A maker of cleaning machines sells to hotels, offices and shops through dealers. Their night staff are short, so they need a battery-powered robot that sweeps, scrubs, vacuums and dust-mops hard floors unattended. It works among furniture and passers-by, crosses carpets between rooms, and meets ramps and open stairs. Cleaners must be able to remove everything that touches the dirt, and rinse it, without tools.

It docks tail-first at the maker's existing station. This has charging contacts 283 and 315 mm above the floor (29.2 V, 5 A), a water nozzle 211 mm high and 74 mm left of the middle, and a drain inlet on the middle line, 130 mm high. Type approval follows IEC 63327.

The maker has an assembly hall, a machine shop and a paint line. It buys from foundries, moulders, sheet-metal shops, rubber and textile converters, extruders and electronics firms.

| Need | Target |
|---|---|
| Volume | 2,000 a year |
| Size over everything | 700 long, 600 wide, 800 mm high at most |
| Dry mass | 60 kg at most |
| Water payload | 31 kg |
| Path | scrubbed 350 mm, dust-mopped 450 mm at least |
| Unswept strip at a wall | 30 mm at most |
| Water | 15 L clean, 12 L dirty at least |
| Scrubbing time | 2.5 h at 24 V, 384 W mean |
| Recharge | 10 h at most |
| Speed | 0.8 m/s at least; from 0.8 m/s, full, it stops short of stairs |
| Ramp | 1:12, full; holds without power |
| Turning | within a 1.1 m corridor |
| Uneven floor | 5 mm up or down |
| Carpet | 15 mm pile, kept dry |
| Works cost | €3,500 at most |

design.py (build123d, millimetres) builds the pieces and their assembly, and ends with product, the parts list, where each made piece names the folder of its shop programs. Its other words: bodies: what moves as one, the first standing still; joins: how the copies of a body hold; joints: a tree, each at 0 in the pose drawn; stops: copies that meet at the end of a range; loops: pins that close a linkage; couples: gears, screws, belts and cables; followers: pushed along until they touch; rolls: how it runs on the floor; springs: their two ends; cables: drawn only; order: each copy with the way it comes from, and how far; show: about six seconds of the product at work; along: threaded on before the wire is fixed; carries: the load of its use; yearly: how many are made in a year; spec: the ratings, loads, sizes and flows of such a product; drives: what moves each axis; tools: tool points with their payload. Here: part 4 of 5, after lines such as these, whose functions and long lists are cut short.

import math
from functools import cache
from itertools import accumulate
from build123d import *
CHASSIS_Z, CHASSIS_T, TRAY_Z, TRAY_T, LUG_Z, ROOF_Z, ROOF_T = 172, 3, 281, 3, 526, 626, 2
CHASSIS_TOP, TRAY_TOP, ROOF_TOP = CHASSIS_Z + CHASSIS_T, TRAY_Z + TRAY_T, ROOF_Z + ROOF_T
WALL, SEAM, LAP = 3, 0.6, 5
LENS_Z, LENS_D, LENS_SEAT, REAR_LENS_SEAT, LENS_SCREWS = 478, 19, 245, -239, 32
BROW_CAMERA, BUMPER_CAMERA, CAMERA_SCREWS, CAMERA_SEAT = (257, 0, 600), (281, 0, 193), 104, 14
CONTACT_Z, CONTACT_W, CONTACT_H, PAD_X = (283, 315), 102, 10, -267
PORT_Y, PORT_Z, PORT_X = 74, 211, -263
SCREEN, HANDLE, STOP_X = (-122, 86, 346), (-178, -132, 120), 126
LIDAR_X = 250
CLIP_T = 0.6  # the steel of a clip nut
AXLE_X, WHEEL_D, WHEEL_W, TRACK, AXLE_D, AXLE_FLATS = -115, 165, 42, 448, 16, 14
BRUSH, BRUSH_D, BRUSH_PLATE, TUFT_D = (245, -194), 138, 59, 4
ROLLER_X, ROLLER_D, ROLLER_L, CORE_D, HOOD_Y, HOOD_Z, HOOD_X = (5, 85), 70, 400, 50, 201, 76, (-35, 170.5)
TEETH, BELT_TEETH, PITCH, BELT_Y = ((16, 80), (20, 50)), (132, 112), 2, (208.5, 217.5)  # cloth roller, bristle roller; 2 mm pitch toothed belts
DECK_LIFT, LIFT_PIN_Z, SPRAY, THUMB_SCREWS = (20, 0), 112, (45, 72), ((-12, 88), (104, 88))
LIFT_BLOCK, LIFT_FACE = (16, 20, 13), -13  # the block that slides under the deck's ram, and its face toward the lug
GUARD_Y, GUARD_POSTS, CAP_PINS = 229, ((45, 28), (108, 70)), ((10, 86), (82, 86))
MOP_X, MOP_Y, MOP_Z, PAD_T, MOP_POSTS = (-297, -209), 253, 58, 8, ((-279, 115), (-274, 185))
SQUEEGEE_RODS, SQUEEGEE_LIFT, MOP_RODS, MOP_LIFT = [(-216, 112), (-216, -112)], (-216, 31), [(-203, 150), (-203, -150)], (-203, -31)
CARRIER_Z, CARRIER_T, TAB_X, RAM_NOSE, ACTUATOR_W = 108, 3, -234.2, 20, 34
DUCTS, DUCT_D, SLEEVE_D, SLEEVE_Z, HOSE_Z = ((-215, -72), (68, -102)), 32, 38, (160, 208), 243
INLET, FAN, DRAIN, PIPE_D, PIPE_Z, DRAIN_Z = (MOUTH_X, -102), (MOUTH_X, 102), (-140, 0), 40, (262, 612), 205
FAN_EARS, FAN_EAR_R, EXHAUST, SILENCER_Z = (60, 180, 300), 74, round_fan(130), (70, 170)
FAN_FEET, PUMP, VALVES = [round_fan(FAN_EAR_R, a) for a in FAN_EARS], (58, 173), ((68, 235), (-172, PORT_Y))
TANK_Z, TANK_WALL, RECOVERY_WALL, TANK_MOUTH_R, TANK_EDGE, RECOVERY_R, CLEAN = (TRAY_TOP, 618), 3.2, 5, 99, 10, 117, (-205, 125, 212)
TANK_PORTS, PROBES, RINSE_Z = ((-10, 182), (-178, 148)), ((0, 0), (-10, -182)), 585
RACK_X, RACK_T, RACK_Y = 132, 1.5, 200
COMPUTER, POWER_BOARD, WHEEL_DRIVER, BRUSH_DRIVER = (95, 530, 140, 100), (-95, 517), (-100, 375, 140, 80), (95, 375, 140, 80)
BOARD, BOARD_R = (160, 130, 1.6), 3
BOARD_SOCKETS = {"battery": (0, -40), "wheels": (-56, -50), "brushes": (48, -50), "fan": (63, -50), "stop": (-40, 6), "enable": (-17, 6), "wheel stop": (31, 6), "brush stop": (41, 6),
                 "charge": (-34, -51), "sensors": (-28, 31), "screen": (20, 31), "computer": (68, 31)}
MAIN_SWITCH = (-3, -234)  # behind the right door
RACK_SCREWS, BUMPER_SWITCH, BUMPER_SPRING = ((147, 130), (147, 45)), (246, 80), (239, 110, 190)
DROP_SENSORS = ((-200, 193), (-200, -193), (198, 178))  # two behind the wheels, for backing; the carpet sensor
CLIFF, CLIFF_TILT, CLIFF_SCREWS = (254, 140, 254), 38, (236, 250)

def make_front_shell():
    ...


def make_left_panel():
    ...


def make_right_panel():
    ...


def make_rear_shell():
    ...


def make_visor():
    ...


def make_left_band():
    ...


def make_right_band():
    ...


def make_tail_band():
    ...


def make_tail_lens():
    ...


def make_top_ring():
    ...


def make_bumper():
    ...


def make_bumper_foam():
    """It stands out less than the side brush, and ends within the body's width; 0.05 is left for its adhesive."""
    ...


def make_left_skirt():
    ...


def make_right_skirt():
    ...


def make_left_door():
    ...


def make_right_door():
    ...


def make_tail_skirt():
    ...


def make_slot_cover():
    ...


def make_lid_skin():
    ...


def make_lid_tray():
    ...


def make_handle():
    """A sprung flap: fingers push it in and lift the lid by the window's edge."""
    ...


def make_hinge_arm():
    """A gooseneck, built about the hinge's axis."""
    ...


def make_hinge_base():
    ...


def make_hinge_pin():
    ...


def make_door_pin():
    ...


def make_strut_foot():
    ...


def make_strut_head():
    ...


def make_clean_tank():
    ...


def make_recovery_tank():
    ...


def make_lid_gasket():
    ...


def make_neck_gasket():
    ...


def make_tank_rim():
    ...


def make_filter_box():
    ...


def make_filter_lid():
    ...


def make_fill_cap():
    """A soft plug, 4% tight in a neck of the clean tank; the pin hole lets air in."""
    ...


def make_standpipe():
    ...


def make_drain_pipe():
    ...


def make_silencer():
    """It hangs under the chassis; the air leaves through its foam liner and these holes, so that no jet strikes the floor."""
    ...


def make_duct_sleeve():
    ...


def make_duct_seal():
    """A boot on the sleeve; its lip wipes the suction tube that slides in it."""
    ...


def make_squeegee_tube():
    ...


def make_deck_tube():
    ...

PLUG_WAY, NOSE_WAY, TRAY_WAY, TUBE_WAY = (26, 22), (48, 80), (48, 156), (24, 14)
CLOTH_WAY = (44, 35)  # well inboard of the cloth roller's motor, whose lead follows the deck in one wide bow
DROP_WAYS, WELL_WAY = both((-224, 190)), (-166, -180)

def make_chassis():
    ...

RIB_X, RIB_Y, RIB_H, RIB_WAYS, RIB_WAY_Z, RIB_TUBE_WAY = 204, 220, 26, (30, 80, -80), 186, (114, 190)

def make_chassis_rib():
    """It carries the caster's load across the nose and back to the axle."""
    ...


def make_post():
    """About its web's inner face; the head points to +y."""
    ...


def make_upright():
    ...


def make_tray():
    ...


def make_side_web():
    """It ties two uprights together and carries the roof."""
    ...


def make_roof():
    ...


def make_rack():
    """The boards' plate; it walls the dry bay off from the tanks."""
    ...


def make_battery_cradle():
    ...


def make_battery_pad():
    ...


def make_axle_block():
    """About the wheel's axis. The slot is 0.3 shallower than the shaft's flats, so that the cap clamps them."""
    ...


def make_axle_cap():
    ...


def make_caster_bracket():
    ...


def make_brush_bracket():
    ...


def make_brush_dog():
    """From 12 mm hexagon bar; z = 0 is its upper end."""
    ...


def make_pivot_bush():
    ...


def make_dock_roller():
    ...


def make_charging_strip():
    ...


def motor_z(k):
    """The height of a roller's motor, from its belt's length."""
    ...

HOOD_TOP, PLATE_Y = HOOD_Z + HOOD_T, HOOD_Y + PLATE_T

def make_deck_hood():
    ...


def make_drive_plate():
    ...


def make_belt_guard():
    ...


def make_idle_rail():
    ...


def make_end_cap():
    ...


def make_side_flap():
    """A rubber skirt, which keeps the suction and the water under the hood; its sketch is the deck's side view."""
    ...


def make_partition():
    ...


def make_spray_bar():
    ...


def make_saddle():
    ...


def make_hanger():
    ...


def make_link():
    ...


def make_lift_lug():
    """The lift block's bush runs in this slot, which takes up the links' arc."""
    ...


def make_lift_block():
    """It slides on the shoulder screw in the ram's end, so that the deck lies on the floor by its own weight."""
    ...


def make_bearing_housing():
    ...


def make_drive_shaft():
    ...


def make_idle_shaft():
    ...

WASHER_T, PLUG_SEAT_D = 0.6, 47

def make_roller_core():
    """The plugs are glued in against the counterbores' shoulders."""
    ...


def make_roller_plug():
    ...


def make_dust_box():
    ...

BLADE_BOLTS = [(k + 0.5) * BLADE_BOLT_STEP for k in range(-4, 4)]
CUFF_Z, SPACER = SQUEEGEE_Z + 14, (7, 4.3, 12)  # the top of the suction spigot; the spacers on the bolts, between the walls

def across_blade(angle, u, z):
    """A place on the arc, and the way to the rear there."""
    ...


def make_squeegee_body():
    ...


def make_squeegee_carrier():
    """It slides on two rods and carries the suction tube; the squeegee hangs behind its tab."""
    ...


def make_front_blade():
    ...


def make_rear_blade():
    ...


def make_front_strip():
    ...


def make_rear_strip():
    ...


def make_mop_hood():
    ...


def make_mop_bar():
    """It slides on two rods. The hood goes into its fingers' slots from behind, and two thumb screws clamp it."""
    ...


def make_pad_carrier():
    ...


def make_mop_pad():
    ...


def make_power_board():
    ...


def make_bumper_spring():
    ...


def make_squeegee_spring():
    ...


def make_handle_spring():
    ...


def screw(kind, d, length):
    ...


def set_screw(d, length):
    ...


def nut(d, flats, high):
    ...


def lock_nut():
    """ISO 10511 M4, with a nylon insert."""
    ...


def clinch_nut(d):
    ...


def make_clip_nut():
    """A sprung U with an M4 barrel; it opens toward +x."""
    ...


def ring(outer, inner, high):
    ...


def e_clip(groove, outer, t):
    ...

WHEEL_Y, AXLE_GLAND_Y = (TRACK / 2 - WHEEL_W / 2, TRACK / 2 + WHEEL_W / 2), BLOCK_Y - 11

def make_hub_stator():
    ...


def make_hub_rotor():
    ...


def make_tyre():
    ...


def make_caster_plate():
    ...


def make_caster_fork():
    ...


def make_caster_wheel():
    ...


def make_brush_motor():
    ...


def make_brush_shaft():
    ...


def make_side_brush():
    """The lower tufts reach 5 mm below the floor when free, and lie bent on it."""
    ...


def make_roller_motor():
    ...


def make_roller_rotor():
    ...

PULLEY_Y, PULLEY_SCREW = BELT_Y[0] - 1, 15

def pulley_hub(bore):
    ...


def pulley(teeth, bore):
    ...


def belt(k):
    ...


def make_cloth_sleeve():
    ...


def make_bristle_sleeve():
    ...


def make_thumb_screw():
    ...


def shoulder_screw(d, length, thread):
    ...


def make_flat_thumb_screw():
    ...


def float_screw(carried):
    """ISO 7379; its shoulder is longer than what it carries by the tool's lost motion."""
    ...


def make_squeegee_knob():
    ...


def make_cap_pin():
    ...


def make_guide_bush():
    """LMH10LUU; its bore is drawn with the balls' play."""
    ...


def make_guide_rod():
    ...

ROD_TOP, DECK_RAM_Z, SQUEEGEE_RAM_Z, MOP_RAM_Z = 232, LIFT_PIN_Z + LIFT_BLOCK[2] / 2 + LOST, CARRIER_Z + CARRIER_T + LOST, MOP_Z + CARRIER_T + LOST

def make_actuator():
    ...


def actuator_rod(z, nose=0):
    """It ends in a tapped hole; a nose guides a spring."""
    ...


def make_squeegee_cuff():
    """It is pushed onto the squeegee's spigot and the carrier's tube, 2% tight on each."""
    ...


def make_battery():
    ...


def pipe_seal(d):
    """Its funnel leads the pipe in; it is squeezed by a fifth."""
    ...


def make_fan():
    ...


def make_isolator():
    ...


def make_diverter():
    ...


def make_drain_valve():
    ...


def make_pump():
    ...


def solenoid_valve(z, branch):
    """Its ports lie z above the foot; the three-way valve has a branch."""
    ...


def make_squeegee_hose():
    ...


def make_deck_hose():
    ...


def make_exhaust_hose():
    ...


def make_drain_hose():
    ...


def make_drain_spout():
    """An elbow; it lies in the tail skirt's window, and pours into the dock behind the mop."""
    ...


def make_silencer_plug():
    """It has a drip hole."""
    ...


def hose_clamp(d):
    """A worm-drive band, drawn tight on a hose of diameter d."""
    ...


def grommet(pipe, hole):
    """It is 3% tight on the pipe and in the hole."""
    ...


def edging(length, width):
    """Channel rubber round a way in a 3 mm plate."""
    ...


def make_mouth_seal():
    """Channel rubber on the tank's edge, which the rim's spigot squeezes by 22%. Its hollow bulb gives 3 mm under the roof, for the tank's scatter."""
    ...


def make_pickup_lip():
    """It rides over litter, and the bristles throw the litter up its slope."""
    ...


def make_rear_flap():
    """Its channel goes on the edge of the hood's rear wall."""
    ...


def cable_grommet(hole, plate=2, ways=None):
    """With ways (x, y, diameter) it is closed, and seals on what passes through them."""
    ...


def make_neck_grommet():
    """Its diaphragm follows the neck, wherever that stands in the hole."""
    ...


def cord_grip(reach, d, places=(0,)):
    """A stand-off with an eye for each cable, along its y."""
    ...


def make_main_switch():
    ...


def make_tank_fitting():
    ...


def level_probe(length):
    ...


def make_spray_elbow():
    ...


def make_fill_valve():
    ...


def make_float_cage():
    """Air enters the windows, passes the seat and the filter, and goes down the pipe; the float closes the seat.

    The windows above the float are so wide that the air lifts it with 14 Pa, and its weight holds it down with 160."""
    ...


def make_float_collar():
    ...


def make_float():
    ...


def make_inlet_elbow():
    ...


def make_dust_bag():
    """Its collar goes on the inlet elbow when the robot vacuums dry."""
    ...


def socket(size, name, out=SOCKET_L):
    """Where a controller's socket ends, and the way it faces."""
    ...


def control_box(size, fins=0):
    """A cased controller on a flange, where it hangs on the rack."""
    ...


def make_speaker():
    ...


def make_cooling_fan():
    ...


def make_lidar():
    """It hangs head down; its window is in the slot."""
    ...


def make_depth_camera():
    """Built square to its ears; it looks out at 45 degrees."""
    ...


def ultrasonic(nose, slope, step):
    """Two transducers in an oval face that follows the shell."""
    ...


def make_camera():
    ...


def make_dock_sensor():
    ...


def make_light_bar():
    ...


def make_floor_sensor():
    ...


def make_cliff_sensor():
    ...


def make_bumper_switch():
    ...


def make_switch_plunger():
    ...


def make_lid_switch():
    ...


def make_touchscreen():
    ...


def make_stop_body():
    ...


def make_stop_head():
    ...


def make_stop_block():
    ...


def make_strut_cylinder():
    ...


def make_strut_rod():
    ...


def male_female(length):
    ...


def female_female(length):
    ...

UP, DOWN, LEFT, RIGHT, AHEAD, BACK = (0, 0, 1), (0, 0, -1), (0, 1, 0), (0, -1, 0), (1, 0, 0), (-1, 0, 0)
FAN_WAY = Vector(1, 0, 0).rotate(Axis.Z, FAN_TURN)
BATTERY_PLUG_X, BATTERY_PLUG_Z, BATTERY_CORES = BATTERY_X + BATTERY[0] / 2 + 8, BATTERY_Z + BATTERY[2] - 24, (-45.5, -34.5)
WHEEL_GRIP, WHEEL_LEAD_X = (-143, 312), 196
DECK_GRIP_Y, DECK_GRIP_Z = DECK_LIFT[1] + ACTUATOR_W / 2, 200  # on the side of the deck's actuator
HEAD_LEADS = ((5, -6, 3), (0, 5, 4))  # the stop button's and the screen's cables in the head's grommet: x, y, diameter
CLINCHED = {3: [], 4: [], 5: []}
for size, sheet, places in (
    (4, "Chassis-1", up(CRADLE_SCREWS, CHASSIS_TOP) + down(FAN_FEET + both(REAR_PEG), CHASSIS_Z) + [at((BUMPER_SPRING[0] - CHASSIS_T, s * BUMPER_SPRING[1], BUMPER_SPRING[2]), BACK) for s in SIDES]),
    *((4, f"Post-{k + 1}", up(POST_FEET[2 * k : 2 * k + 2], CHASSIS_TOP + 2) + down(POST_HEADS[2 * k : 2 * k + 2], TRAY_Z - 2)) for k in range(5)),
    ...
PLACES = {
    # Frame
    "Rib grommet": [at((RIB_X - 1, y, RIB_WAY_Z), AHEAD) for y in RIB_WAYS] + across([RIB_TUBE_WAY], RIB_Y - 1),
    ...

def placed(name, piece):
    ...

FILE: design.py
if __name__ == "__main__":
    assembly = Compound(children=[
        # Frame
        make_chassis(),  # Chassis-1
        make_chassis_rib(),  # Chassis rib-1
        *placed("Rib grommet", cable_grommet(12)),  # Rib grommet
        *placed("Drop grommet", cable_grommet(12, CHASSIS_T)),  # Drop grommet
        *placed("Well grommet", cable_grommet(15, CHASSIS_T)),  # Well grommet
        *placed("Clinch nut M3", clinch_nut(3)),  # Clinch nut M3
        *placed("Clinch nut M4", clinch_nut(4)),  # Clinch nut M4
        *placed("Clinch nut M5", clinch_nut(5)),  # Clinch nut M5
        *placed("Duct sleeve", make_duct_sleeve()),  # Duct sleeve
        *placed("Duct seal", make_duct_seal()),  # Duct seal
        *placed("Post", make_post()),  # Post
        *placed("Post screw", screw("ISO7380", 4, 8)),  # Post screw
        make_tray(),  # Tray-1
        *placed("Tray screw", screw("ISO7380", 4, 8)),  # Tray screw
        *placed("Plug way edging", edging(*PLUG_WAY)),  # Plug way edging
        *placed("Nose way edging", edging(*NOSE_WAY)),  # Nose way edging
        *placed("Tray edging", edging(*TRAY_WAY)),  # Tray edging
        *placed("Upright", make_upright()),  # Upright
        *placed("Upright screw", screw("ISO7380", 4, 8)),  # Upright screw
        *placed("Side web", make_side_web()),  # Side web
        *placed("Web screw", screw("ISO7380", 4, 8)),  # Web screw
        make_roof(),  # Roof-1
        *placed("Roof screw", screw("ISO7380", 4, 8)),  # Roof screw
        *placed("Roof grommet", cable_grommet(26)),  # Roof grommet
        make_rack(),  # Rack-1
        *placed("Rack foot screw", screw("ISO7380", 3, 8)),  # Rack foot screw
        *placed("Rack head screw", screw("ISO7380", 3, 6)),  # Rack head screw
        make_battery_cradle(),  # Battery cradle-1
        *placed("Cradle screw", screw("ISO7380", 4, 8)),  # Cradle screw
        *placed("Battery", make_battery()),  # Battery
        *placed("Battery cord grip", ring(10.6, 7, 16)),  # Battery cord grip
        *placed("Main switch", make_main_switch()),  # Main switch
        *placed("Main switch nut", nut(19, 22, 3)),  # Main switch nut
        *placed("Battery pad", make_battery_pad()),  # Battery pad
        # Wheels and caster
        *placed("Axle block", make_axle_block()),  # Axle block
        *placed("Block bolt", screw("ISO4762", 8, 16)),  # Block bolt
        *placed("Axle cap", make_axle_cap()),  # Axle cap
        *placed("Cap bolt", screw("ISO4762", 6, 18)),  # Cap bolt
        *placed("Hub stator", make_hub_stator()),  # Hub stator
        *placed("Hub rotor", make_hub_rotor()),  # Hub rotor
        *placed("Tyre", make_tyre()),  # Tyre
        make_caster_bracket(),  # Caster bracket-1
        *placed("Caster bracket screw", screw("ISO7380", 5, 10)),  # Caster bracket screw
        *placed("Caster plate", make_caster_plate()),  # Caster plate
        *placed("Caster fork", make_caster_fork()),  # Caster fork
        *placed("Caster wheel", make_caster_wheel()),  # Caster wheel
        *placed("Caster screw", screw("ISO7380", 5, 10)),  # Caster screw
        # Side brush
        make_brush_bracket(),  # Brush bracket-1
        *placed("Brush bracket screw", screw("ISO7380", 4, 10)),  # Brush bracket screw
        *placed("Brush motor", make_brush_motor()),  # Brush motor
        *placed("Brush shaft", make_brush_shaft()),  # Brush shaft
        *placed("Brush motor screw", screw("ISO7380", 3, 8)),  # Brush motor screw
        *placed("Brush dog", make_brush_dog()),  # Brush dog
        *placed("Dog screw", set_screw(3, 3)),  # Dog screw
        *placed("Side brush", make_side_brush()),  # Side brush
        # Roller deck
        make_deck_hood(),  # Deck hood-1
        make_drive_plate(),  # Drive plate-1
        make_idle_rail(),  # Idle rail-1
        make_partition(),  # Partition-1
        make_spray_bar(),  # Spray bar-1
        *placed("Spray plug", set_screw(5, 6)),  # Spray plug
        *placed("Spray elbow", make_spray_elbow()),  # Spray elbow
        make_saddle(),  # Saddle-1
        make_lift_lug(),  # Lift lug-1
        *placed("Deck tube", make_deck_tube()),  # Deck tube
        make_hanger(),  # Hanger-1
        *placed("Hanger screw", screw("ISO7380", 5, 10)),  # Hanger screw
        *placed("Link", make_link()),  # Link
        *placed("Deck bush", make_pivot_bush()),  # Deck bush
        *placed("Deck bush screw", screw("ISO7380", 4, 16)),  # Deck bush screw
        *placed("Hanger bush", make_pivot_bush()),  # Hanger bush
        *placed("Hanger bush screw", screw("ISO7380", 4, 16)),  # Hanger bush screw
        *placed("Deck bush nut", lock_nut()),  # Deck bush nut
        *placed("Hanger bush nut", lock_nut()),  # Hanger bush nut
        *placed("Lift block", make_lift_block()),  # Lift block
        *placed("Lift block screw", float_screw(LIFT_BLOCK[2])),  # Lift block screw
        *placed("Lift bush", make_pivot_bush()),  # Lift bush
        *placed("Lift bush screw", screw("ISO7380", 4, 12)),  # Lift bush screw
        make_end_cap(),  # End cap-1
        *placed("Thumb screw", make_thumb_screw()),  # Thumb screw
        *placed("Cap pin", make_cap_pin()),  # Cap pin
        *placed("Side flap", make_side_flap()),  # Side flap
        *placed("Flap screw", screw("ISO7380", 3, 6)),  # Flap screw
        make_rear_flap(),  # Rear flap-1
        *placed("Bearing housing", make_bearing_housing()),  # Bearing housing
        *placed("Housing screw", screw("ISO7380", 4, 10)),  # Housing screw
        *placed("Outer ring", ring(22, 12.6, 7)),  # Outer ring
        *placed("Inner ring", ring(12.5, 8, 7)),  # Inner ring
        *placed("Drive shaft", make_drive_shaft()),  # Drive shaft
        *placed("Idle shaft", make_idle_shaft()),  # Idle shaft
        *placed("Shaft clip", e_clip(7, 14, 0.9)),  # Shaft clip
        *placed("Thrust washer", ring(38, 18, WASHER_T)),  # Thrust washer
        *placed("Roller core", make_roller_core()),  # Roller core
        *placed("Roller plug", make_roller_plug()),  # Roller plug
        *placed("Cloth sleeve", make_cloth_sleeve()),  # Cloth sleeve
        *placed("Bristle sleeve", make_bristle_sleeve()),  # Bristle sleeve
        *placed("Roller motor", make_roller_motor()),  # Roller motor
        *placed("Roller rotor", make_roller_rotor()),  # Roller rotor
        *placed("Motor screw", screw("ISO7380", 3, 8)),  # Motor screw
        *placed("Cloth pinion", pulley(TEETH[0][0], 5)),  # Cloth pinion
        *placed("Bristle pinion", pulley(TEETH[1][0], 5)),  # Bristle pinion
        *placed("Cloth pulley", pulley(TEETH[0][1], 8)),  # Cloth pulley
        *placed("Bristle pulley", pulley(TEETH[1][1], 8)),  # Bristle pulley
        *placed("Pulley screw", set_screw(3, 4)),  # Pulley screw
        *placed("Cloth belt", belt(0)),  # Cloth belt
        *placed("Bristle belt", belt(1)),  # Bristle belt
        *placed("Guard post", male_female(GUARD_Y - PLATE_Y)),  # Guard post
        make_belt_guard(),  # Belt guard-1
        *placed("Guard screw", screw("ISO7380", 4, 8)),  # Guard screw
        make_dust_box(),  # Dust box-1
        make_pickup_lip(),  # Pickup lip-1
        # Lifts, squeegee and mop
        *placed("Actuator", make_actuator()),  # Actuator
        *placed("Deck ram", actuator_rod(DECK_RAM_Z)),  # Deck ram
        *placed("Squeegee ram", actuator_rod(SQUEEGEE_RAM_Z, nose=RAM_NOSE)),  # Squeegee ram
        *placed("Mop ram", actuator_rod(MOP_RAM_Z)),  # Mop ram
        *placed("Unit screw", screw("ISO7380", 4, 10)),  # Unit screw
        *placed("Guide bush", make_guide_bush()),  # Guide bush
        *placed("Guide screw", screw("ISO7380", 4, 16)),  # Guide screw
        *placed("Guide nut", lock_nut()),  # Guide nut
        *placed("Guide rod", make_guide_rod()),  # Guide rod
        *placed("Float screw", float_screw(CARRIER_T)),  # Float screw
        *placed("Squeegee spring", make_squeegee_spring()),  # Squeegee spring
        *placed("Squeegee carrier", make_squeegee_carrier()),  # Squeegee carrier
        *placed("Rock peg", screw("ISO4762", 4, 6)),  # Rock peg
        *placed("Squeegee knob", make_squeegee_knob()),  # Squeegee knob
        *placed("Squeegee cuff", make_squeegee_cuff()),  # Squeegee cuff
        *placed("Squeegee body", make_squeegee_body()),  # Squeegee body
        *placed("Squeegee tube", make_squeegee_tube()),  # Squeegee tube
        *placed("Squeegee screw", screw("ISO7380", 5, 12)),  # Squeegee screw
        *placed("Front blade", make_front_blade()),  # Front blade
        *placed("Rear blade", make_rear_blade()),  # Rear blade
        *placed("Front strip", make_front_strip()),  # Front strip
        *placed("Rear strip", make_rear_strip()),  # Rear strip
        *placed("Blade spacer", ring(*SPACER)),  # Blade spacer
        *placed("Blade bolt", screw("ISO7380", 4, 30)),  # Blade bolt
        *placed("Mop bar", make_mop_bar()),  # Mop bar
        *placed("Mop hood", make_mop_hood()),  # Mop hood
        *placed("Mop screw", screw("ISO7380", 5, 12)),  # Mop screw
        *placed("Mop post", female_female(MOP_Z - WALL - PAD_T - 2)),  # Mop post
        *placed("Mop post screw", screw("ISO7380", 4, 10)),  # Mop post screw
        *placed("Mop thumb screw", make_flat_thumb_screw()),  # Mop thumb screw
        *placed("Pad carrier", make_pad_carrier()),  # Pad carrier
        *placed("Carrier screw", screw("ISO7380", 4, 8)),  # Carrier screw
        *placed("Mop pad", make_mop_pad()),  # Mop pad
        # Air and water
        *placed("Isolator", make_isolator()),  # Isolator
        *placed("Suction fan", make_fan()),  # Suction fan
        *placed("Fan screw", screw("ISO7380", 4, 8)),  # Fan screw
        *placed("Silencer", make_silencer()),  # Silencer
        *placed("Silencer liner", ring(39, 28, SLEEVE_Z[0] - SILENCER_Z[0] - 8)),  # Silencer liner
        *placed("Silencer plug", make_silencer_plug()),  # Silencer plug
        make_exhaust_hose(),  # Exhaust hose-1
        *placed("Pipe seal", pipe_seal(PIPE_D)),  # Pipe seal
        *placed("Drain seal", pipe_seal(20)),  # Drain seal
        *placed("Diverter", make_diverter()),  # Diverter
        make_squeegee_hose(),  # Squeegee hose-1
        make_deck_hose(),  # Deck hose-1
        *placed("Drain valve", make_drain_valve()),  # Drain valve
        make_drain_hose(),  # Drain hose-1
        make_drain_spout(),  # Drain spout-1
        *placed("Hose clamp", hose_clamp(SLEEVE_D + 5)),  # Hose clamp
        *placed("Drain clamp", hose_clamp(24)),  # Drain clamp
        *placed("Pump", make_pump()),  # Pump
        *placed("Spray valve", solenoid_valve(15, 0)),  # Spray valve

        *placed("Rinse valve", solenoid_valve(PORT_Z - CHASSIS_TOP, 1)),  # Rinse valve
        make_clean_tank(),  # Clean tank-1
        make_recovery_tank(),  # Recovery tank-1
        *placed("Pipe grommet", grommet(PIPE_D, 48)),  # Pipe grommet
        *placed("Drain grommet", grommet(20, 28)),  # Drain grommet
        *placed("Standpipe", make_standpipe()),  # Standpipe
        *placed("Drain pipe", make_drain_pipe()),  # Drain pipe
        *placed("Tank fitting", make_tank_fitting()),  # Tank fitting
        *placed("Rinse nozzle", make_tank_fitting()),  # Rinse nozzle
        *placed("Clean probe", level_probe(325)),  # Clean probe
        *placed("Recovery probe", level_probe(250)),  # Recovery probe
        make_mouth_seal(),  # Mouth seal-1
        *placed("Lid gasket", make_lid_gasket()),  # Lid gasket
        *placed("Neck gasket", make_neck_gasket()),  # Neck gasket
        *placed("Neck grommet", make_neck_grommet()),  # Neck grommet
        *placed("Head grommet", cable_grommet(26, WALL, HEAD_LEADS)),  # Head grommet
        make_tank_rim(),  # Tank rim-1
        *placed("Rim screw", screw("ISO7380", 4, 14)),  # Rim screw
        make_filter_box(),  # Filter box-1
        make_filter_lid(),  # Filter lid-1
        make_dust_bag(),  # Dust bag-1
        *placed("Inlet elbow", make_inlet_elbow()),  # Inlet elbow
        *placed("Float cage", make_float_cage()),  # Float cage
        *placed("Float collar", make_float_collar()),  # Float collar
        *placed("Float", make_float()),  # Float
        *placed("Fill cap", make_fill_cap()),  # Fill cap
        *placed("Fill valve", make_fill_valve()),  # Fill valve
        *placed("Fill valve nut", nut(16, 24, 8)),  # Fill valve nut
        # Electronics and sensors
        control_box(COMPUTER, 14),  # Computer-1
        control_box(WHEEL_DRIVER),  # Wheel driver-1
        control_box(BRUSH_DRIVER),  # Brush driver-1
        *placed("Box screw", screw("ISO7380", 3, 6)),  # Box screw
        *placed("Wheel cord grip", cord_grip(WHEEL_LEAD_X - RACK_X - RACK_T, 8, (-9, 9))),  # Wheel cord grip
        *placed("Deck cord grip", cord_grip(CLOTH_WAY[1] - DECK_GRIP_Y, 6)),  # Deck cord grip
        *placed("Board standoff", ring(4.2, 3, 8)),  # Board standoff
        *placed("Power board", make_power_board()),  # Power board
        *placed("Board screw", screw("ISO7380", 3, 8)),  # Board screw
        *placed("Speaker", make_speaker()),  # Speaker
        *placed("Speaker screw", screw("ISO7380", 3, 6)),  # Speaker screw
        *placed("Cooling fan", make_cooling_fan()),  # Cooling fan
        *placed("Cooler screw", screw("ISO7380", 3, 14)),  # Cooler screw
        *placed("Lidar", make_lidar()),  # Lidar
        *placed("Lidar screw", screw("ISO7380", 3, 8)),  # Lidar screw
        *placed("Depth camera", make_depth_camera()),  # Depth camera
        *placed("Brow camera screw", screw("TAPPING", 2.9, 9.5)),  # Brow camera screw
        *placed("Bumper camera screw", screw("TAPPING", 2.9, 9.5)),  # Bumper camera screw
        *placed("Front sonar", ultrasonic(12, 0.15, 8)),  # Front sonar
        *placed("Front sonar screw", screw("TAPPING", 2.9, 9.5)),  # Front sonar screw
        *placed("Rear sonar", ultrasonic(16, 0.11, 0)),  # Rear sonar
        *placed("Rear sonar screw", screw("TAPPING", 2.9, 9.5)),  # Rear sonar screw
        *placed("Camera", make_camera()),  # Camera
        *placed("Front camera screw", screw("TAPPING", 2.9, 9.5)),  # Front camera screw
        *placed("Rear camera screw", screw("TAPPING", 2.9, 9.5)),  # Rear camera screw
        make_dock_sensor(),  # Dock sensor-1
        make_light_bar(),  # Light bar-1
        *placed("Light screw", screw("ISO7380", 3, 10)),  # Light screw
        *placed("Cliff sensor", make_cliff_sensor()),  # Cliff sensor
        *placed("Cliff screw", screw("ISO7380", 3, 8)),  # Cliff screw
        *placed("Drop sensor", make_floor_sensor()),  # Drop sensor
        *placed("Carpet sensor", make_floor_sensor()),  # Carpet sensor
        *placed("Sensor screw", screw("ISO7380", 3, 6)),  # Sensor screw
        *placed("Bumper switch", make_bumper_switch()),  # Bumper switch
        *placed("Switch plunger", make_switch_plunger()),  # Switch plunger
        *placed("Switch screw", screw("ISO7380", 3, 6)),  # Switch screw
        *placed("Lid switch", make_lid_switch()),  # Lid switch
        *placed("Lid switch screw", screw("ISO7380", 3, 6)),  # Lid switch screw
        *placed("Charging strip", make_charging_strip()),  # Charging strip
        *placed("Strip stud", ring(4, 0, 12)),  # Strip stud
        *placed("Strip nut", nut(4, 7, 3.2)),  # Strip nut
        # Skin
        make_bumper(),  # Bumper-1
        make_bumper_foam(),  # Bumper foam-1
        *placed("Bumper bush", make_pivot_bush()),  # Bumper bush
        *placed("Bumper screw", screw("TAPPING", 4.2, 16)),  # Bumper screw
        *placed("Bumper spring", make_bumper_spring()),  # Bumper spring
        *placed("Spring peg", screw("ISO4762", 4, 6)),  # Spring peg
        make_slot_cover(),  # Slot cover-1
        *placed("Cover screw", screw("ISO7380", 4, 45)),  # Cover screw
        *placed("Cover side screw", screw("ISO7380", 3, 8)),  # Cover side screw
        *placed("Skirt standoff", ring(7.1, 4, 10)),  # Skirt standoff
        *placed("Skirt screw", screw("ISO7380", 4, 10)),  # Skirt screw
        make_left_skirt(),  # Left skirt-1
        make_right_skirt(),  # Right skirt-1
        make_tail_skirt(),  # Tail skirt-1
        make_left_door(),  # Left door-1
        make_right_door(),  # Right door-1
        *placed("Door pin", make_door_pin()),  # Door pin
        *placed("Door clip", e_clip(2.3, 6, 0.6)),  # Door clip
        *placed("Skirt magnet", ring(8, 0, 2)),  # Skirt magnet
        *placed("Door magnet", ring(8, 0, 2)),  # Door magnet
        *placed("Dock roller", make_dock_roller()),  # Dock roller
        *placed("Roller axle", shoulder_screw(6, 16, 9)),  # Roller axle
        *placed("Roller nut", lock_nut()),  # Roller nut
        *placed("Shell peg", screw("ISO4762", 4, 6)),  # Shell peg
        *placed("Panel peg", screw("ISO4762", 4, 6)),  # Panel peg
        *placed("Shell nut", make_clip_nut()),  # Shell nut
        *placed("Front shell screw", screw("ISO7380", 4, 12)),  # Front shell screw
        *placed("Panel nut", make_clip_nut()),  # Panel nut
        *placed("Panel screw", screw("ISO7380", 4, 12)),  # Panel screw
        make_front_shell(),  # Front shell-1
        make_left_panel(),  # Left panel-1
        make_right_panel(),  # Right panel-1
        make_rear_shell(),  # Rear shell-1
        *placed("Shell screw", screw("ISO7380", 4, 8)),  # Shell screw
        make_top_ring(),  # Top ring-1
        make_visor(),  # Visor-1
        make_left_band(),  # Left band-1
        make_right_band(),  # Right band-1
        make_tail_band(),  # Tail band-1
        make_tail_lens(),  # Tail lens-1
        *placed("Band screw", screw("TAPPING", 2.9, 13)),  # Band screw
        # Lid
        make_hinge_base(),  # Hinge base-1
        *placed("Hinge screw", screw("ISO7380", 4, 8)),  # Hinge screw
        *placed("Hinge arm", make_hinge_arm()),  # Hinge arm
        *placed("Hinge pin", make_hinge_pin()),  # Hinge pin
        *placed("Hinge clip", e_clip(4, 9, 0.7)),  # Hinge clip
        *placed("Strut foot", make_strut_foot()),  # Strut foot
        *placed("Strut foot screw", screw("ISO7380", 4, 14)),  # Strut foot screw
        *placed("Strut head", make_strut_head()),  # Strut head
        *placed("Strut cylinder", make_strut_cylinder()),  # Strut cylinder
        *placed("Strut rod", make_strut_rod()),  # Strut rod
        *placed("Foot bush", make_pivot_bush()),  # Foot bush
        *placed("Foot bush screw", screw("ISO7380", 4, 14)),  # Foot bush screw
        *placed("Head bush", make_pivot_bush()),  # Head bush
        *placed("Head bush screw", screw("ISO7380", 4, 14)),  # Head bush screw
        *placed("Foot bush nut", lock_nut()),  # Foot bush nut
        *placed("Head bush nut", lock_nut()),  # Head bush nut
        make_lid_tray(),  # Lid tray-1
        *placed("Arm screw", screw("ISO7380", 4, 10)),  # Arm screw
        *placed("Strut head screw", screw("ISO7380", 4, 8)),  # Strut head screw
        make_lid_skin(),  # Lid skin-1
        *placed("Lid screw", screw("TAPPING", 2.9, 9.5)),  # Lid screw
        make_handle(),  # Handle-1
        *placed("Handle spring", make_handle_spring()),  # Handle spring
        make_touchscreen(),  # Touchscreen-1
        *placed("Stop body", make_stop_body()),  # Stop body
        *placed("Stop head", make_stop_head()),  # Stop head
        *placed("Stop block", make_stop_block()),  # Stop block
    ])


# The product

STEEL, STAINLESS, ALUMINIUM, ALUMINIUM_SHEET, ACETAL = "mild steel S235", "stainless steel 304", "aluminium 6061-T6", "aluminium 5052-H32", "acetal (POM)"
BLUE, BLACK, GLOSS, LID_BLACK, DARK, GREY = "#aecdf0 paint", "#262628 plastic", "#1b1b1d plastic", "#38383a plastic", "#333436 plastic", "#8b8f94 plastic"
WHITE, RED, RUBBER, BLACK_PAINT = "#f0f0ee plastic", "#d8232a plastic", "black rubber", "dark grey paint"
HUB_MOTOR = "hub servo motor 6.5 inch, 24 V 150 W, 6 N m, 12 N m peak at 10 A, with spring-applied 8 N m brake (24 V 0.5 A), 1024-line encoder, polyurethane tyre"
CASTOR = "swivel castor 64 mm, 50 kg"
GEARMOTOR = "DC gear motor 37 mm, 24 V 12 W, 30:1, 0.6 N m"
ROLLER_MOTOR = "brushless motor 42 x 100, 24 V 105 W, 0.25 N m at 4000 rpm, Hall sensors"
ACTUATOR = "self-locking lead screw linear actuator 24 V 12 W, 200 N, 40 mm, with settable limit switches"
FLOAT_VALVE = "float shut-off with pleated air filter, for 40 mm pipe"
SWITCH = "sealed plunger micro switch"
STRUT = "gas strut 4/12, 144 mm shut, 78 mm stroke, 25 N"
STOP_BUTTON = "emergency stop button 22 mm, latching, 2 NC contacts"
PITCHES = {3: 0.5, 4: 0.7, 5: 0.8, 6: 1}


def made(folder, material, finish):
    return {"folder": folder, "material": material, "finish": finish}


def bought(name, finish, grams, threads=(), **more):
    return {"bought": name, "finish": finish, "grams": grams, **({"threads": threads} if threads else {}), **more}


def tapped(points, d, z0, z1, male=False):
    return [{"male": male, "d": d, "pitch": PITCHES[d], "from": [x, y, z0], "to": [x, y, z1]} for x, y in points]


def toothed(teeth, bore, grams):
    thread = {"male": False, "d": 3, "pitch": 0.5, "from": [0, pulley_hub(bore), PULLEY_SCREW], "to": [0, bore / 2, PULLEY_SCREW]}
    return bought(f"toothed pulley 2GT, {teeth} teeth, {bore} mm bore", "aluminium", grams, [thread])


def soft_hose(name, d, grams):
    return bought(name, "#55585c rubber", grams, material="TPU", tube=d)


def edge_grommet(size, grams):
    return bought(f"edge grommet {size[0]} x {size[1]} for 3 mm sheet", RUBBER, grams, material="rubber EPDM")


CLIP_NUT = bought("spring steel clip nut M4 for a 3 mm panel", "zinc steel", 2, tapped([(0, 0)], 4, WALL + CLIP_T, WALL + 4.8))


def every(*names):
    """The copies of pieces; "Link 1 3" takes only those numbers, and "@head" is a group."""
    copies = []
    for name in names:
        piece, numbers = " ".join(w for w in name.split() if not w.isdigit()), [w for w in name.split() if w.isdigit()]
        copies += [name] if name.startswith("@") else [f"{piece}-{n}" for n in numbers or range(1, len(PLACES.get(piece, [0])) + 1)]
    return copies


def joined(how, first, second):
    """Each copy of the first to its own copy of the second, or to the only one."""
    ones, others = every(first), every(second)
    return [[a, others[k % len(others)], how] for k, a in enumerate(ones)]


def put(way, travel, *names):
    return {"put": every(*names), **({"from": list(way), "travel": travel} if way else {})}


def first(*names):
    return put(None, 0, *names)


NUTS = [(f"Clinch nut M{size}-{n}", sheet, tuple(round(v, 6) for v in Plane(place).z_dir)) for size, nuts in CLINCHED.items() for n, (sheet, place) in enumerate(nuts, 1)]


def with_nuts(copies):
    return [*copies, *(nut for nut, sheet, way in NUTS if sheet in copies)]


def first_sheet(name):
    """A sheet, and the nuts that are pressed into it."""
    ways = {}
    for nut, sheet, way in NUTS:
        if [sheet] == every(name):
            ways.setdefault(way, []).append(nut)
    return [first(name), *({"put": nuts, "from": list(way), "travel": 8} for way, nuts in ways.items())]


def put_sheet(way, travel, *names):
    """Sheets take their nuts before they are fitted."""
    copies = [copy.replace("-", " ") for copy in every(*names)]
    return [*(group(copy.lower(), *first_sheet(copy)) for copy in copies), put(way, travel, *(f"@{copy.lower()}" for copy in copies))]


def hung(name, way):
    """A shell comes in sideways, 6 mm high, and drops over its pegs."""
    return {"put": every(name), "path": [[0, 0, 6], [200 * w for w in way]]}


def laid(how, *names):
    return {"put": every(*names), "in_place": how}


def group(name, *steps):
    return {"group": name, "steps": list(steps)}


def hinge(name, on, point, axis, span=None, **more):
    return {"name": name, "type": "hinge", "on": on, "moves": name, "at": list(point), "axis": list(axis), **({"range": span} if span else {}), **more}


def slide(name, on, point, axis, span, **more):
    return {**hinge(name, on, point, axis, span, **more), "type": "slide"}


def drive(joint, by, rated, peak, speed):
    return {"joint": joint, "by": every(*by), "rated": rated, "peak": peak, "speed": speed}


def stop(joint, where, *pair):
    return {"joint": joint, "at": where, "between": every(*pair)}


HANDS = (("left", 1, 1), ("right", 2, -1))
ROLLS = (("cloth", "Cloth", 1), ("bristle", "Bristle", 2))


def bearing_cell(n, shaft, way):
    """A housing with its two bearings, a dog shaft and its clip."""
    inner, back = n + 2 * (n > 2), [-w for w in way]
    return group(f"cell {n}", first(f"Bearing housing {n}"), put(way, 30, f"Outer ring {inner}", f"Inner ring {inner}"), put(way, 30, f"Outer ring {inner + 2}", f"Inner ring {inner + 2}"),
                 put(back, 20, f"Thrust washer {n}"), put(back, 70, shaft), put(way, 40, f"Shaft clip {n}"))


def clamped_hose(name, way, clamp, *lower_clamps):
    """The clamps go on the hose, and the hose on its level spigot."""
    return group(name.lower(), first(name), put([-w for w in way], 20, clamp), *(put(DOWN, 20, lower) for lower in lower_clamps)), put(way, 40, f"@{name.lower()}")


def door_group(hand, n, s):
    return group(f"{hand} skirt", first(f"{hand.title()} skirt"), put((0, s, 0), 20, f"Skirt magnet {n}"),
                 group(f"{hand} door", first(f"{hand.title()} door"), put((0, -s, 0), 20, f"Door magnet {n}")), put((0, s, 0), 40, f"@{hand} door"), put(DOWN, 110, f"Door pin {n}"), put(UP, 15, f"Door clip {n}"), put(DOWN, 15, f"Door clip {n + 2}"))


def strut_group(hand, n, s):
    way = (0, s, 0)
    return group(f"{hand} strut", first(f"Strut cylinder {n}", f"Strut rod {n}"), put(way, 20, f"Foot bush {n}", f"Head bush {n}"), put((0, -s, 0), 30, f"Strut foot {n}"), *put_sheet((0, -s, 0), 30, f"Strut head {n}"),
                 put(way, 20, f"Foot bush screw {n}", f"Head bush screw {n}"), put((0, -s, 0), 30, f"Foot bush nut {n}", f"Head bush nut {n}"))


ORDER = [
    *first_sheet("Chassis"), put(UP, 40, "Chassis rib"), put(UP, 60, "Duct sleeve"), put(UP, 20, "Skirt standoff"), put(UP, 20, "Shell peg 1 2"), put(AHEAD, 30, "Spring peg"), put(DOWN, 30, "Duct seal"),
    laid("opened", "Plug way edging", "Nose way edging", "Rib grommet", "Drop grommet", "Well grommet"), put(DOWN, 50, "Main switch"), put(UP, 50, "Main switch nut"),
    put(UP, 60, "Spray valve", "Rinse valve"), *put_sheet(UP, 40, "Post"), put(DOWN, 20, "Post screw"),
    put(UP, 30, "Guide bush 1 2"), put(UP, 70, "Guide screw 1 2 3 4"), put(DOWN, 20, "Guide nut 1 2 3 4"), put(DOWN, 30, "Guide bush 3 4"), put(DOWN, 70, "Guide screw 5 6 7 8"), put(UP, 20, "Guide nut 5 6 7 8"),
    put(UP, 160, "Actuator 1", "Deck ram"), put(UP, 120, "Deck cord grip"), put(UP, 160, "Actuator 2", "Squeegee ram"), put(UP, 160, "Actuator 3", "Mop ram"),
    group("suction", first("Diverter"), put(UP, 20, "Pipe seal 1"), *clamped_hose("Squeegee hose", BACK, "Hose clamp 3", "Hose clamp 1"), *clamped_hose("Deck hose", AHEAD, "Hose clamp 4", "Hose clamp 2")),
    group("drain", first("Drain valve"), put(UP, 20, "Drain seal"), *clamped_hose("Drain hose", BACK, "Drain clamp 1", "Drain clamp 2"), put(DOWN, 30, "Drain spout")),
    put(UP, 120, "@suction"), put(UP, 120, "@drain"), put(UP, 120, "Pump"), put(DOWN, 20, "Unit screw"),
    put(DOWN, 20, "Drop sensor", "Carpet sensor"), put(DOWN, 20, "Sensor screw"),
    put(UP, 30, "Bumper switch 1", "Switch plunger 1"), put(UP, 30, "Bumper switch 2", "Switch plunger 2"), put(UP, 30, "Switch screw"),
    put(DOWN, 40, "Axle block"), put(UP, 30, "Block bolt"),
    group("battery", first("Battery cradle"), put(UP, 140, "Battery"), put(UP, 10, "Battery pad"), put(AHEAD, 20, "Battery cord grip")), put(DOWN, 150, "@battery"), put(DOWN, 140, "Cradle screw"),
    put(UP, 20, "Isolator"), group("fan", first("Suction fan"), put(UP, 20, "Pipe seal 2"), *clamped_hose("Exhaust hose", FAN_WAY, "Hose clamp 6", "Hose clamp 5")), put(UP, 120, "@fan"), put(UP, 100, "Fan screw"),
    group("silencer", first("Silencer"), put(DOWN, 100, "Silencer liner"), put(DOWN, 20, "Silencer plug")), put(DOWN, 40, "@silencer"),
    *put_sheet(DOWN, 30, "Caster bracket"), put(UP, 40, "Caster bracket screw"), put(DOWN, 30, "Caster plate", "Caster fork", "Caster wheel"), put(DOWN, 100, "Caster screw"),
    group("brush drive", *first_sheet("Brush bracket"), put(UP, 30, "Brush motor", "Brush shaft"), put(DOWN, 30, "Brush motor screw"), put(DOWN, 30, "Brush dog"), put(LEFT, 20, "Dog screw")),
    put(DOWN, 40, "@brush drive"), put(UP, 40, "Brush bracket screw"),
    group(
        "deck", first("Deck hood"), put(DOWN, 80, "Partition"), group("spray bar", first("Spray bar"), put(RIGHT, 20, "Spray plug")), put(DOWN, 80, "@spray bar"),
        put(UP, 20, "Saddle"), put(UP, 20, "Lift lug"), put(UP, 20, "Deck tube"), *put_sheet(LEFT, 50, "Drive plate"), *put_sheet(RIGHT, 20, "Idle rail"),
        put(RIGHT, 20, "Cap pin"), put(DOWN, 20, "Rear flap"), put(LEFT, 20, "Side flap 1"), put(LEFT, 20, "Flap screw 1 2 3"),
        *({"put": every(f"Roller motor {n}", f"Roller rotor {n}"), "path": [[0, -27, 0], [0, 0, 80]]} for n in (1, 2)), put(LEFT, 20, "Motor screw"),
        group("hanger", *first_sheet("Hanger"), put(LEFT, 20, "Link 1 3"), put(RIGHT, 20, "Link 2 4"), put(LEFT, 20, "Hanger bush 1 3"), put(RIGHT, 20, "Hanger bush 2 4"), put(LEFT, 20, "Hanger bush screw 1 3"), put(RIGHT, 20, "Hanger bush screw 2 4"),
              put(RIGHT, 20, "Hanger bush nut 1 3"), put(LEFT, 20, "Hanger bush nut 2 4")),
        put(UP, 100, "@hanger"), put(LEFT, 20, "Deck bush 1 3"), put(RIGHT, 20, "Deck bush 2 4"), put(LEFT, 20, "Deck bush screw 1 3"), put(RIGHT, 20, "Deck bush screw 2 4"), put(RIGHT, 20, "Deck bush nut 1 3"), put(LEFT, 20, "Deck bush nut 2 4"),
        *(bearing_cell(n, f"Drive shaft {n}", LEFT) for n in (1, 2)), put(RIGHT, 60, "@cell 1", "@cell 2"), put(LEFT, 20, "Housing screw 1 2 3 4 5 6"),
        put(LEFT, 40, "Cloth pinion", "Bristle pinion", "Cloth pulley", "Bristle pulley"), put(DOWN, 8, "Pulley screw"), laid("wound", "Cloth belt", "Bristle belt"),  # endless belts, slipped on while the motors are slack
        put(LEFT, 20, "Guard post"), put(LEFT, 40, "Belt guard"), put(LEFT, 20, "Guard screw"), put(LEFT, 30, "Spray elbow"),
        *(group(f"{roll} roller", first(f"Roller core {n}"), put(LEFT, 50, f"Roller plug {n}"), put(RIGHT, 50, f"Roller plug {n + 2}"), put(RIGHT, 410, f"{name} sleeve")) for roll, name, n in ROLLS),
        put(RIGHT, 430, "@cloth roller", "@bristle roller"),
        group("end cap", first("End cap"), *(bearing_cell(n + 2, f"Idle shaft {n}", RIGHT) for n in (1, 2)), put(LEFT, 30, "@cell 3", "@cell 4"), put(RIGHT, 20, "Housing screw 7 8 9 10 11 12"),
              put(RIGHT, 20, "Side flap 2"), put(RIGHT, 20, "Flap screw 4 5 6")),
        put(RIGHT, 50, "@end cap"), put(RIGHT, 20, "Thumb screw"), group("dust box", first("Dust box"), {"put": every("Pickup lip"), "path": [[0, 0, 8], [-40, 0, 0]]}), put(RIGHT, 430, "@dust box"),
    ),
    put(DOWN, 20, "Lift block"), put(DOWN, 60, "Lift block screw"), put(DOWN, 200, "@deck"), put(UP, 20, "Hanger screw"), put(RIGHT, 20, "Lift bush"), put(RIGHT, 20, "Lift bush screw"),
    put(AHEAD, 30, "Bumper spring"), group("bumper", first("Bumper"), put(DOWN, 160, "Depth camera 2"), put(DOWN, 30, "Bumper camera screw"), put(AHEAD, 30, "Bumper foam")), put(UP, 260, "@bumper"), put(DOWN, 20, "Bumper bush"), put(DOWN, 20, "Bumper screw"),
    group(
        "rack", *first_sheet("Rack"), put(BACK, 20, "Board standoff"), put(LEFT, 20, "Speaker"), put(LEFT, 20, "Speaker screw"), put(RIGHT, 20, "Cooling fan"), put(RIGHT, 20, "Cooler screw"),
        put(AHEAD, 80, "Computer", "Wheel driver", "Brush driver", "Power board"), put(AHEAD, 60, "Box screw", "Board screw"), put(AHEAD, 30, "Wheel cord grip"),
    ),
    group(
        "tray", *first_sheet("Tray"), laid("opened", "Tray edging"), *put_sheet(UP, 20, "Upright"), put(DOWN, 20, "Upright screw"), put(UP, 20, "Panel peg", "Shell peg 3 4"),
        put(DOWN, 20, "Lidar", "Cliff sensor"), put(UP, 20, "Lidar screw", "Cliff screw"), put(UP, 20, "@rack"), put(DOWN, 20, "Rack foot screw"),
        put(DOWN, 80, "Slot cover"), put(DOWN, 60, "Cover screw"), put(LEFT, 20, "Cover side screw 1"), put(RIGHT, 20, "Cover side screw 2"),
    ),
    put(UP, 100, "@tray"), put(UP, 20, "Tray screw"), *put_sheet(UP, 20, "Side web"), *({"put": every(f"Web screw {n} {n + 2}"), "path": [[0, 0, -12], [0, 40 * s, 0]]} for hand, n, s in HANDS),
    group("clean tank", first("Clean tank"), put(DOWN, 20, "Tank fitting"), put(DOWN, 345, "Clean probe"), put(UP, 40, "Neck gasket")), put(UP, 400, "@clean tank"),
    group("recovery tank", first("Recovery tank"), put(DOWN, 20, "Pipe grommet", "Drain grommet"), put(DOWN, 360, "Standpipe", "Drain pipe"), put(DOWN, 270, "Recovery probe"), put(BACK, 20, "Rinse nozzle"), laid("opened", "Mouth seal")),
    put(UP, 420, "@recovery tank"),
    *(step for hand, n, s in HANDS for step in (door_group(hand, n, s), put((0, s, 0), 60, f"@{hand} skirt"))),
    group("tail skirt", first("Tail skirt"), put(UP, 40, "Dock roller"), put(UP, 40, "Roller axle"), put(DOWN, 20, "Roller nut")), put(BACK, 160, "@tail skirt"), put(DOWN, 20, "Skirt screw"),
    *(put(DOWN, 180, f"Hub stator {n}", f"Hub rotor {n}", f"Tyre {n}") for n in (1, 2)), put(DOWN, 90, "Axle cap"), put(DOWN, 90, "Cap bolt"),
    group("squeegee carrier", first("Squeegee carrier"), put(UP, 30, "Squeegee tube"), put(BACK, 20, "Rock peg"), put(UP, 20, "Guide rod 1 2"), put(DOWN, 30, "Squeegee screw")),
    put(DOWN, 40, "Squeegee spring"), put(DOWN, 160, "@squeegee carrier"), put(DOWN, 50, "Float screw 1"),
    group("mop bar", first("Mop bar"), put(UP, 20, "Guide rod 3 4"), put(DOWN, 50, "Mop screw")), put(DOWN, 190, "@mop bar"), put(DOWN, 60, "Float screw 2"),
    group(
        "squeegee", first("Squeegee body"), put(DOWN, 20, "Blade spacer"), put(AHEAD, 40, "Front blade"), put(BACK, 40, "Rear blade"), *put_sheet(AHEAD, 40, "Front strip"), put(BACK, 40, "Rear strip"),
        *(put(across_blade(a, 0, 0)[1], 50, f"Blade bolt {n}") for n, a in enumerate(BLADE_BOLTS, 1)),
    ),
    # The squeegee nests in the mop; both come out backward, without tools, for rinsing
    group("floor tools", first("Mop hood"), put(DOWN, 70, "Mop post"), put(UP, 20, "Mop post screw"), put(DOWN, 30, "Pad carrier"), put(DOWN, 20, "Carrier screw"), put(DOWN, 20, "Mop pad"), put(DOWN, 110, "@squeegee")),
    put(BACK, 120, "@floor tools"), put(BACK, 60, "Squeegee knob"), {"put": every("Mop thumb screw"), "path": [[0, 0, 16], [-60, 0, 0]]}, laid("opened", "Squeegee cuff"), put(DOWN, 60, "Side brush"),
    group(
        "rear shell", first("Rear shell"), *(step for n in (1, 2) for step in (group(f"contact {n}", first(f"Charging strip {n}"), put(BACK, 20, f"Strip stud {2 * n - 1} {2 * n}")), put(BACK, 30, f"@contact {n}"))), put(AHEAD, 30, "Strip nut"),
        put(BACK, 50, "Fill valve"), put(AHEAD, 40, "Fill valve nut"), put(AHEAD, 60, "Rear sonar", "Camera 2"), put(AHEAD, 30, "Rear sonar screw", "Rear camera screw"),
    ),
    hung("@rear shell", BACK), put(UP, 100, "Shell screw"),
    group(
        "roof", *first_sheet("Roof"), put(DOWN, 20, "Light bar"), put(DOWN, 20, "Light screw"), laid("opened", "Roof grommet"), put(UP, 50, "Lid switch"), put(UP, 40, "Lid switch screw"),
        put(UP, 20, "Hinge base"), put(UP, 60, "Hinge screw"), put(UP, 50, "Hinge arm"), put(RIGHT, 90, "Hinge pin"), put(LEFT, 20, "Hinge clip 1"), put(RIGHT, 20, "Hinge clip 2"),
    ),
    put(UP, 60, "@roof"), put(UP, 20, "Roof screw", "Rack head screw"),
    group(
        "head", first("Top ring"), laid("opened", "Neck grommet"), put(UP, 20, "Head grommet"), put(BACK, 30, "Dock sensor"), group("tail light", first("Tail band"), put(AHEAD, 100, "Tail lens")), put(DOWN, 40, "Visor"), put(DOWN, 40, "Left band", "Right band"), put(DOWN, 40, "@tail light"), put(DOWN, 20, "Band screw"),
        put(BACK, 60, "Front sonar", "Camera 1", "Depth camera 1"), put(BACK, 30, "Front sonar screw", "Front camera screw", "Brow camera screw"),
    ),
    put(UP, 260, "@head"), put(UP, 80, "Tank rim"), put(UP, 50, "Rim screw"), put(UP, 140, "Filter box"), group("inlet", first("Inlet elbow"), put(LEFT, 20, "Dust bag")), put(UP, 130, "@inlet"),
    put(UP, 50, "Filter lid"), put(UP, 170, "Float cage", "Float collar", "Float"), put(UP, 50, "Fill cap"),
    *(step for hand, n, s in HANDS for step in (strut_group(hand, n, s), put(UP, 60, f"@{hand} strut"))), put(UP, 60, "Strut foot screw"),
    group("lid tray", first("Lid tray"), put(DOWN, 20, "Lid gasket")), put(UP, 40, "@lid tray"), put(UP, 30, "Arm screw", "Strut head screw"), put(UP, 30, "Handle spring"), put(UP, 20, "Handle"),
    group("lid top", first("Lid skin"), put(DOWN, 20, "Touchscreen"), put(UP, 40, "Stop body", "Stop head"), put(DOWN, 40, "Stop block")), put(UP, 60, "@lid top"),
    put(DOWN, 10, "Lid screw"),
    group("front shell", first("Front shell"), put(BACK, 20, "Shell nut")), hung("@front shell", AHEAD), *({"put": every(f"Front shell screw {n}"), "path": [[0, 0, -16], [-25, 0, 0], [0, 50 * s, 0]]} for hand, n, s in HANDS),
    *(step for hand, n, s in HANDS for step in (group(f"{hand} panel", first(f"{hand.title()} panel"), put((0, -s, 0), 20, f"Panel nut {n} {n + 2}")), hung(f"@{hand} panel", (0, s, 0)))),
    put(DOWN, 170, "Panel screw"),
]

# Cables and water tubes

BEND, WIRE, TUBING = 3.6, "black rubber", "#dfe6ea plastic"  # bend radius, in diameters
CEILING, DUCT, DECK_LEVEL, UNDER, DROP_X = 273, 250, 186, 163, 82  # the levels that the looms run on, and where they drop behind the lidar slot
_ = None


def cable(d, start, *steps, finish=WIRE, bend=BEND):
    """A step is the next corner, with _ for what stays; a name is the body that carries the cable from there on."""
    body, corners = "frame", [("frame", Vector(start))]
    for step in steps:
        if isinstance(step, str):
            body = step
        else:
            corners.append((body, Vector(*(old if new is None else new for old, new in zip(corners[-1][1], step)))))
    ways = [(b - a).normalized() for (_, a), (_, b) in zip(corners, corners[1:])]
    through = [(*corners[0], ways[0])]
    for (body, corner), a, b in zip(corners[1:], ways, ways[1:]):
        half, r = math.acos(min(a.dot(b), 1)) / 2, bend * d
        middle = [(body, corner + (b - a).normalized() * (r / math.cos(half) - r), (a + b).normalized())] if half > 0.35 else []
        through += [(body, corner - a * r * math.tan(half), a), *middle, (body, corner + b * r * math.tan(half), b)] if half > 0.2 else [(body, corner, (a + b).normalized())]
    through.append((*corners[-1], ways[-1]))
    return {"d": d, "finish": finish, "through": [[body, [round(v, 2) for v in point], [round(v, 4) for v in way]] for body, point, way in through]}


def water(*path):
    return cable(6, *path, finish=TUBING)


def on_board(name, aside=0):
    u, v = BOARD_SOCKETS[name]
    return RACK_X + 8 + BOARD[2], POWER_BOARD[0] + u + aside, POWER_BOARD[1] + v


def on_computer(name):
    return tuple(socket(COMPUTER, name)[0])


def on_wheels(name):
    return tuple(socket(WHEEL_DRIVER, name)[0])


def on_brushes(name):
    return tuple(socket(BRUSH_DRIVER, name)[0])


def output(d, name, level, *steps, bend=BEND):
    """From the brush driver down through the tray."""
    return cable(d, on_brushes(name), (185, _, _), (_, _, level), *steps, bend=bend)


def nose_sensor(d, name, lane, *steps):
    """From the computer down through the tray, round the back of the lidar slot and forward over the chassis."""
    return cable(d, on_computer(name), (205, _, _), (_, lane, DUCT), (DROP_X, _, _), (_, _, DECK_LEVEL), *steps)


def tail_sensor(name, *steps):
    """From the computer along the left of the tank to the rear."""
    return cable(3, on_computer(name), (_, 222.5, _), (-178, _, _), (-222, 178, _), *steps)


def drop_sensor(s, *steps):
    """From the nose along the chassis to the rear, and down through its grommet."""
    (x, y), (wx, wy) = DROP_SENSORS[0], DROP_WAYS[0]
    return (*steps, (110, s * 208, 266), (-185, _, 256), (wx, s * wy, 240), (_, _, UNDER - 2), (x - 9, s * y, _))


# Rail        Source                                 Feeds
#             the main switch turns the battery's output on and off at its protection board
# 24 V 60 A   battery, with its own fuse; 2 x 10 mm2  relays K1 and K2 and the converters, 58 A at all peaks together; the charging strips feed it 5 A through diodes
# 24 V 21 A   K1 (40 A) and fuse F1 (25 A); 4 mm2     wheel driver: hub motors (2 x 10 A peak) with their encoders and brakes (2 x 0.5 A), each on one cable
# 24 V 23 A   K2 (40 A) and fuse F4 (25 A); 4 mm2     brush driver: roller motors (2 x 10 A peak); side brush, three actuators with their limit switches, diverter, pump, three valves (3 A)
# 24 V 11 A   K2 and fuse F5 (15 A); 1.5 mm2          suction fan, whose own driver takes its speed, and off, from the brush driver
# 24 V 1 A    fuse F2 and the stop button             one contact feeds both relays' coils through the computer's enabling contact, and precharges the drivers;
#                                                     the other feeds the drivers' stop inputs. Without power the brakes' springs stop and hold the wheels.
# 12 V 3 A    converter U3                            computer
# 12 V 3 A    converter U2, through the computer      screen, lidar, light bar, cooling fan, lid sensor
# 5 V 3 A     converter U1, through the computer      cameras, sonars, dock, cliff, drop, carpet and level sensors, bumper switches, speaker
CABLES = [
    # Supply
    *(cable(7, on_board("battery", aside), (207, _, _), (_, _, 420), (_, y, 330), (_, _, 256), (0, _, _), (_, _, BATTERY_PLUG_Z), (BATTERY_PLUG_X, _, _)) for aside, y in zip((-5.5, 5.5), BATTERY_CORES)),
    cable(3, (*MAIN_SWITCH, CHASSIS_Z + 32), (_, _, 222), (_, -200, _), (_, -170, 190), (8, -62, _), (_, -40, _), (_, _, 150), (-12, -60, BATTERY_PLUG_Z), (BATTERY_PLUG_X, _, _)),
    cable(10, on_board("wheels"), (204, _, _), (_, -115, 400), on_wheels("supply")),
    cable(10, on_board("brushes"), (224, _, _), (_, 59, 400), on_brushes("supply")),
    cable(7, on_board("fan"), (172, _, _), (_, _, 425), (190, 22, 350), (_, _, 262), (70, 24, _), (20, 34, 240), (0, 40, 225), (-18.2, 58.2, _)),
    *(cable(3.5, on_board("charge", aside), (x, _, _), (_, -135, 444), (_, -174, 432), (_, _, z), (_, -240, _), (-180, _, _), (-232, -190, _), (-236, -38, stud), (PAD_X + 11, _, _))
      for aside, x, z, stud in ((-2.5, 172, 316, CONTACT_Z[1]), (2.5, 178, 308, CONTACT_Z[0]))),
    cable(4, on_board("computer"), (164, _, _), (_, 0, 536), on_computer("12 V")),
    cable(4, on_board("screen"), (164, _, _), (_, -45, 554), on_computer("screen 12 V")),
    cable(4, on_board("sensors"), (164, _, _), (_, -85, 572), on_computer("5 V")),
    # Stop loop and bus
    cable(3, on_board("stop"), (180, _, _), (_, _, 592), (155, -6, _), "lid", (_, _, 654), (STOP_X + 13, _, _)),
    cable(3, on_board("enable"), (164, _, _), (_, -85, 512), on_computer("enable")),
    cable(3, on_board("wheel stop"), (180, _, _), (_, -60, 400), on_wheels("stop")),
    cable(3, on_board("brush stop"), (154, _, _), (_, -8, 480), (163, -5, 432), (150, 0, 403), on_brushes("stop")),
    cable(4, on_computer("CAN"), (196, _, _), (_, _, 400), on_brushes("CAN in")),
    cable(4, on_brushes("CAN"), on_wheels("CAN")),
    # Motors, actuators and valves
    cable(8, on_wheels("right wheel"), (WHEEL_LEAD_X, _, _), (_, _, DUCT), (130, _, _), (40, -145.5, _), (-50, _, _), (_, _, 150), (_, -142, WHEEL_D / 2), (AXLE_X, _, _), (_, -AXLE_GLAND_Y, _)),
    cable(8, on_wheels("left wheel"), (WHEEL_LEAD_X, _, _), (_, _, DUCT), (130, _, _), (40, -154.5, _), (-40, _, _), (_, _, 156), (_, 100, _), (-44, 142, WHEEL_D / 2), (AXLE_X, _, _), (_, AXLE_GLAND_Y, _)),
    output(4, "side brush", CEILING, (150, _, _), (_, -170, _), (DROP_X, _, _), (_, _, 190), (128, -166, _), (168, -160, 158), (BRUSH[0], -155, _), (_, BRUSH[1], _), (_, _, BRUSH_PLATE + 78)),
    output(4, "diverter", CEILING, (135, _, _), (_, -56, _), (5, _, _), (_, -62, 205), (-12, -80, _), (INLET[0] + 32, _, _)),
    output(4, "pad lift", CEILING, (120, _, _), (_, -49, _), (-110, _, _), (-140, -40, 255), (MOP_LIFT[0] + 38, _, _)),
    output(4, "deck lift", CEILING, (105, _, _), (_, 8, _), (80, _, 245), (DECK_LIFT[0] + 38, _, _)),
    output(4, "drain", CEILING, (90, _, _), (40, 44, _), (DRAIN[0], _, _), (_, _, 215), (_, 22, _)),
    output(4, "squeegee lift", CEILING, (88, _, _), (38, 52, _), (-140, _, _), (-160, 40, 262), (SQUEEGEE_LIFT[0] + 38, _, _)),
    output(6, "cloth", 260, (112, _, _), (76, 60, _), (CLOTH_WAY[0], _, _), (*CLOTH_WAY, DECK_GRIP_Z + 12), (_, _, 144), "deck", (ROLLER_X[0], 70, motor_z(0)), (_, HOOD_Y - 100, _)),

    output(6, "bristle", 260, (85, _, _), (_, 88, 200), (_, _, 168), "deck", (_, 79, motor_z(1)), (_, HOOD_Y - 100, _), bend=3.1),
    output(4, "rinse", CEILING, (40, _, _), (-10, 136, _), (-130, _, _), (*VALVES[1], _), (_, _, PORT_Z + 38)),
    output(3, "fan", 262, (70, _, _), (30, FAN[1], 240), (FAN[0] + 62, _, _)),
    output(4, "pump", CEILING, (118, _, _), (72, PUMP[1], _), (_, _, CHASSIS_TOP + 40)),
    output(4, "spray", CEILING, (150, _, _), (100, VALVES[0][1], 266), (VALVES[0][0], _, _), (_, _, CHASSIS_TOP + 53)),
    # Sensors below the tray
    cable(4, on_computer("lidar"), (200, _, _), (_, _, 450), (_, 10, 380), (_, _, 264), (LIDAR_X - 28, _, _)),
    nose_sensor(4, "bumper camera", 52, (150, _, _), (185, RIB_WAYS[0], _), (215, _, _), "bumper", (250, _, _), (BUMPER_CAMERA[0] - 15, _, _)),
    nose_sensor(3, "left switch", 70, (150, _, _), (185, BUMPER_SWITCH[1], _), (BUMPER_SWITCH[0] - 8, _, _)),
    cable(3, on_computer("left cliff"), (205, _, _), (_, 115, 268), (CLIFF[0] - 14, _, _), (_, CLIFF[1] - 10, _)),
    nose_sensor(3, "carpet", 140, (130, _, _), (165, 165, UNDER), (176, DROP_SENSORS[2][1], _), (DROP_SENSORS[2][0] - 9, _, _)),
    cable(3, on_computer("left drop"), *drop_sensor(1, (_, _, 440), (195, 151, _), (_, _, 256), (150, _, _))),
    cable(3, on_computer("right switch"), (_, _, 443), (_, -74, _), (190, _, 435), (_, _, DUCT), (DROP_X, -66, _), (_, _, DECK_LEVEL), (150, _, _), (185, -BUMPER_SWITCH[1], _), (BUMPER_SWITCH[0] - 8, _, _)),
    cable(3, on_computer("right cliff"), (_, _, 439), (_, -100, _), (182, _, 430), (_, _, 330), (205, -115, 305), (_, _, 268), (CLIFF[0] - 14, _, _), (_, 10 - CLIFF[1], _)),
    cable(3, on_computer("right drop"), *drop_sensor(-1, (_, _, 435), (_, -124, _), (182, _, 425), (_, _, 266), (150, -165, _))),
    cable(3, on_computer("probe"), (205, _, _), (_, _, DUCT + 3), (-2, _, _), (_, 0, _), (*PROBES[0], TANK_Z[0] - 8)),
    cable(3, on_computer("clean probe"), (_, _, 427), (_, -160, _), (205, -170, 415), (_, _, 258), (130, PROBES[1][1], _), (PROBES[1][0], _, _), (_, _, TANK_Z[0] - 8)),
    # Sensors, screen and fittings in the head
    cable(4, on_computer("camera"), (_, 0, _), (210, _, LENS_Z), (LENS_SEAT - 9, _, _)),
    cable(4, on_computer("brow camera"), (_, _, 604), (BROW_CAMERA[0] - 30, 38, _)),
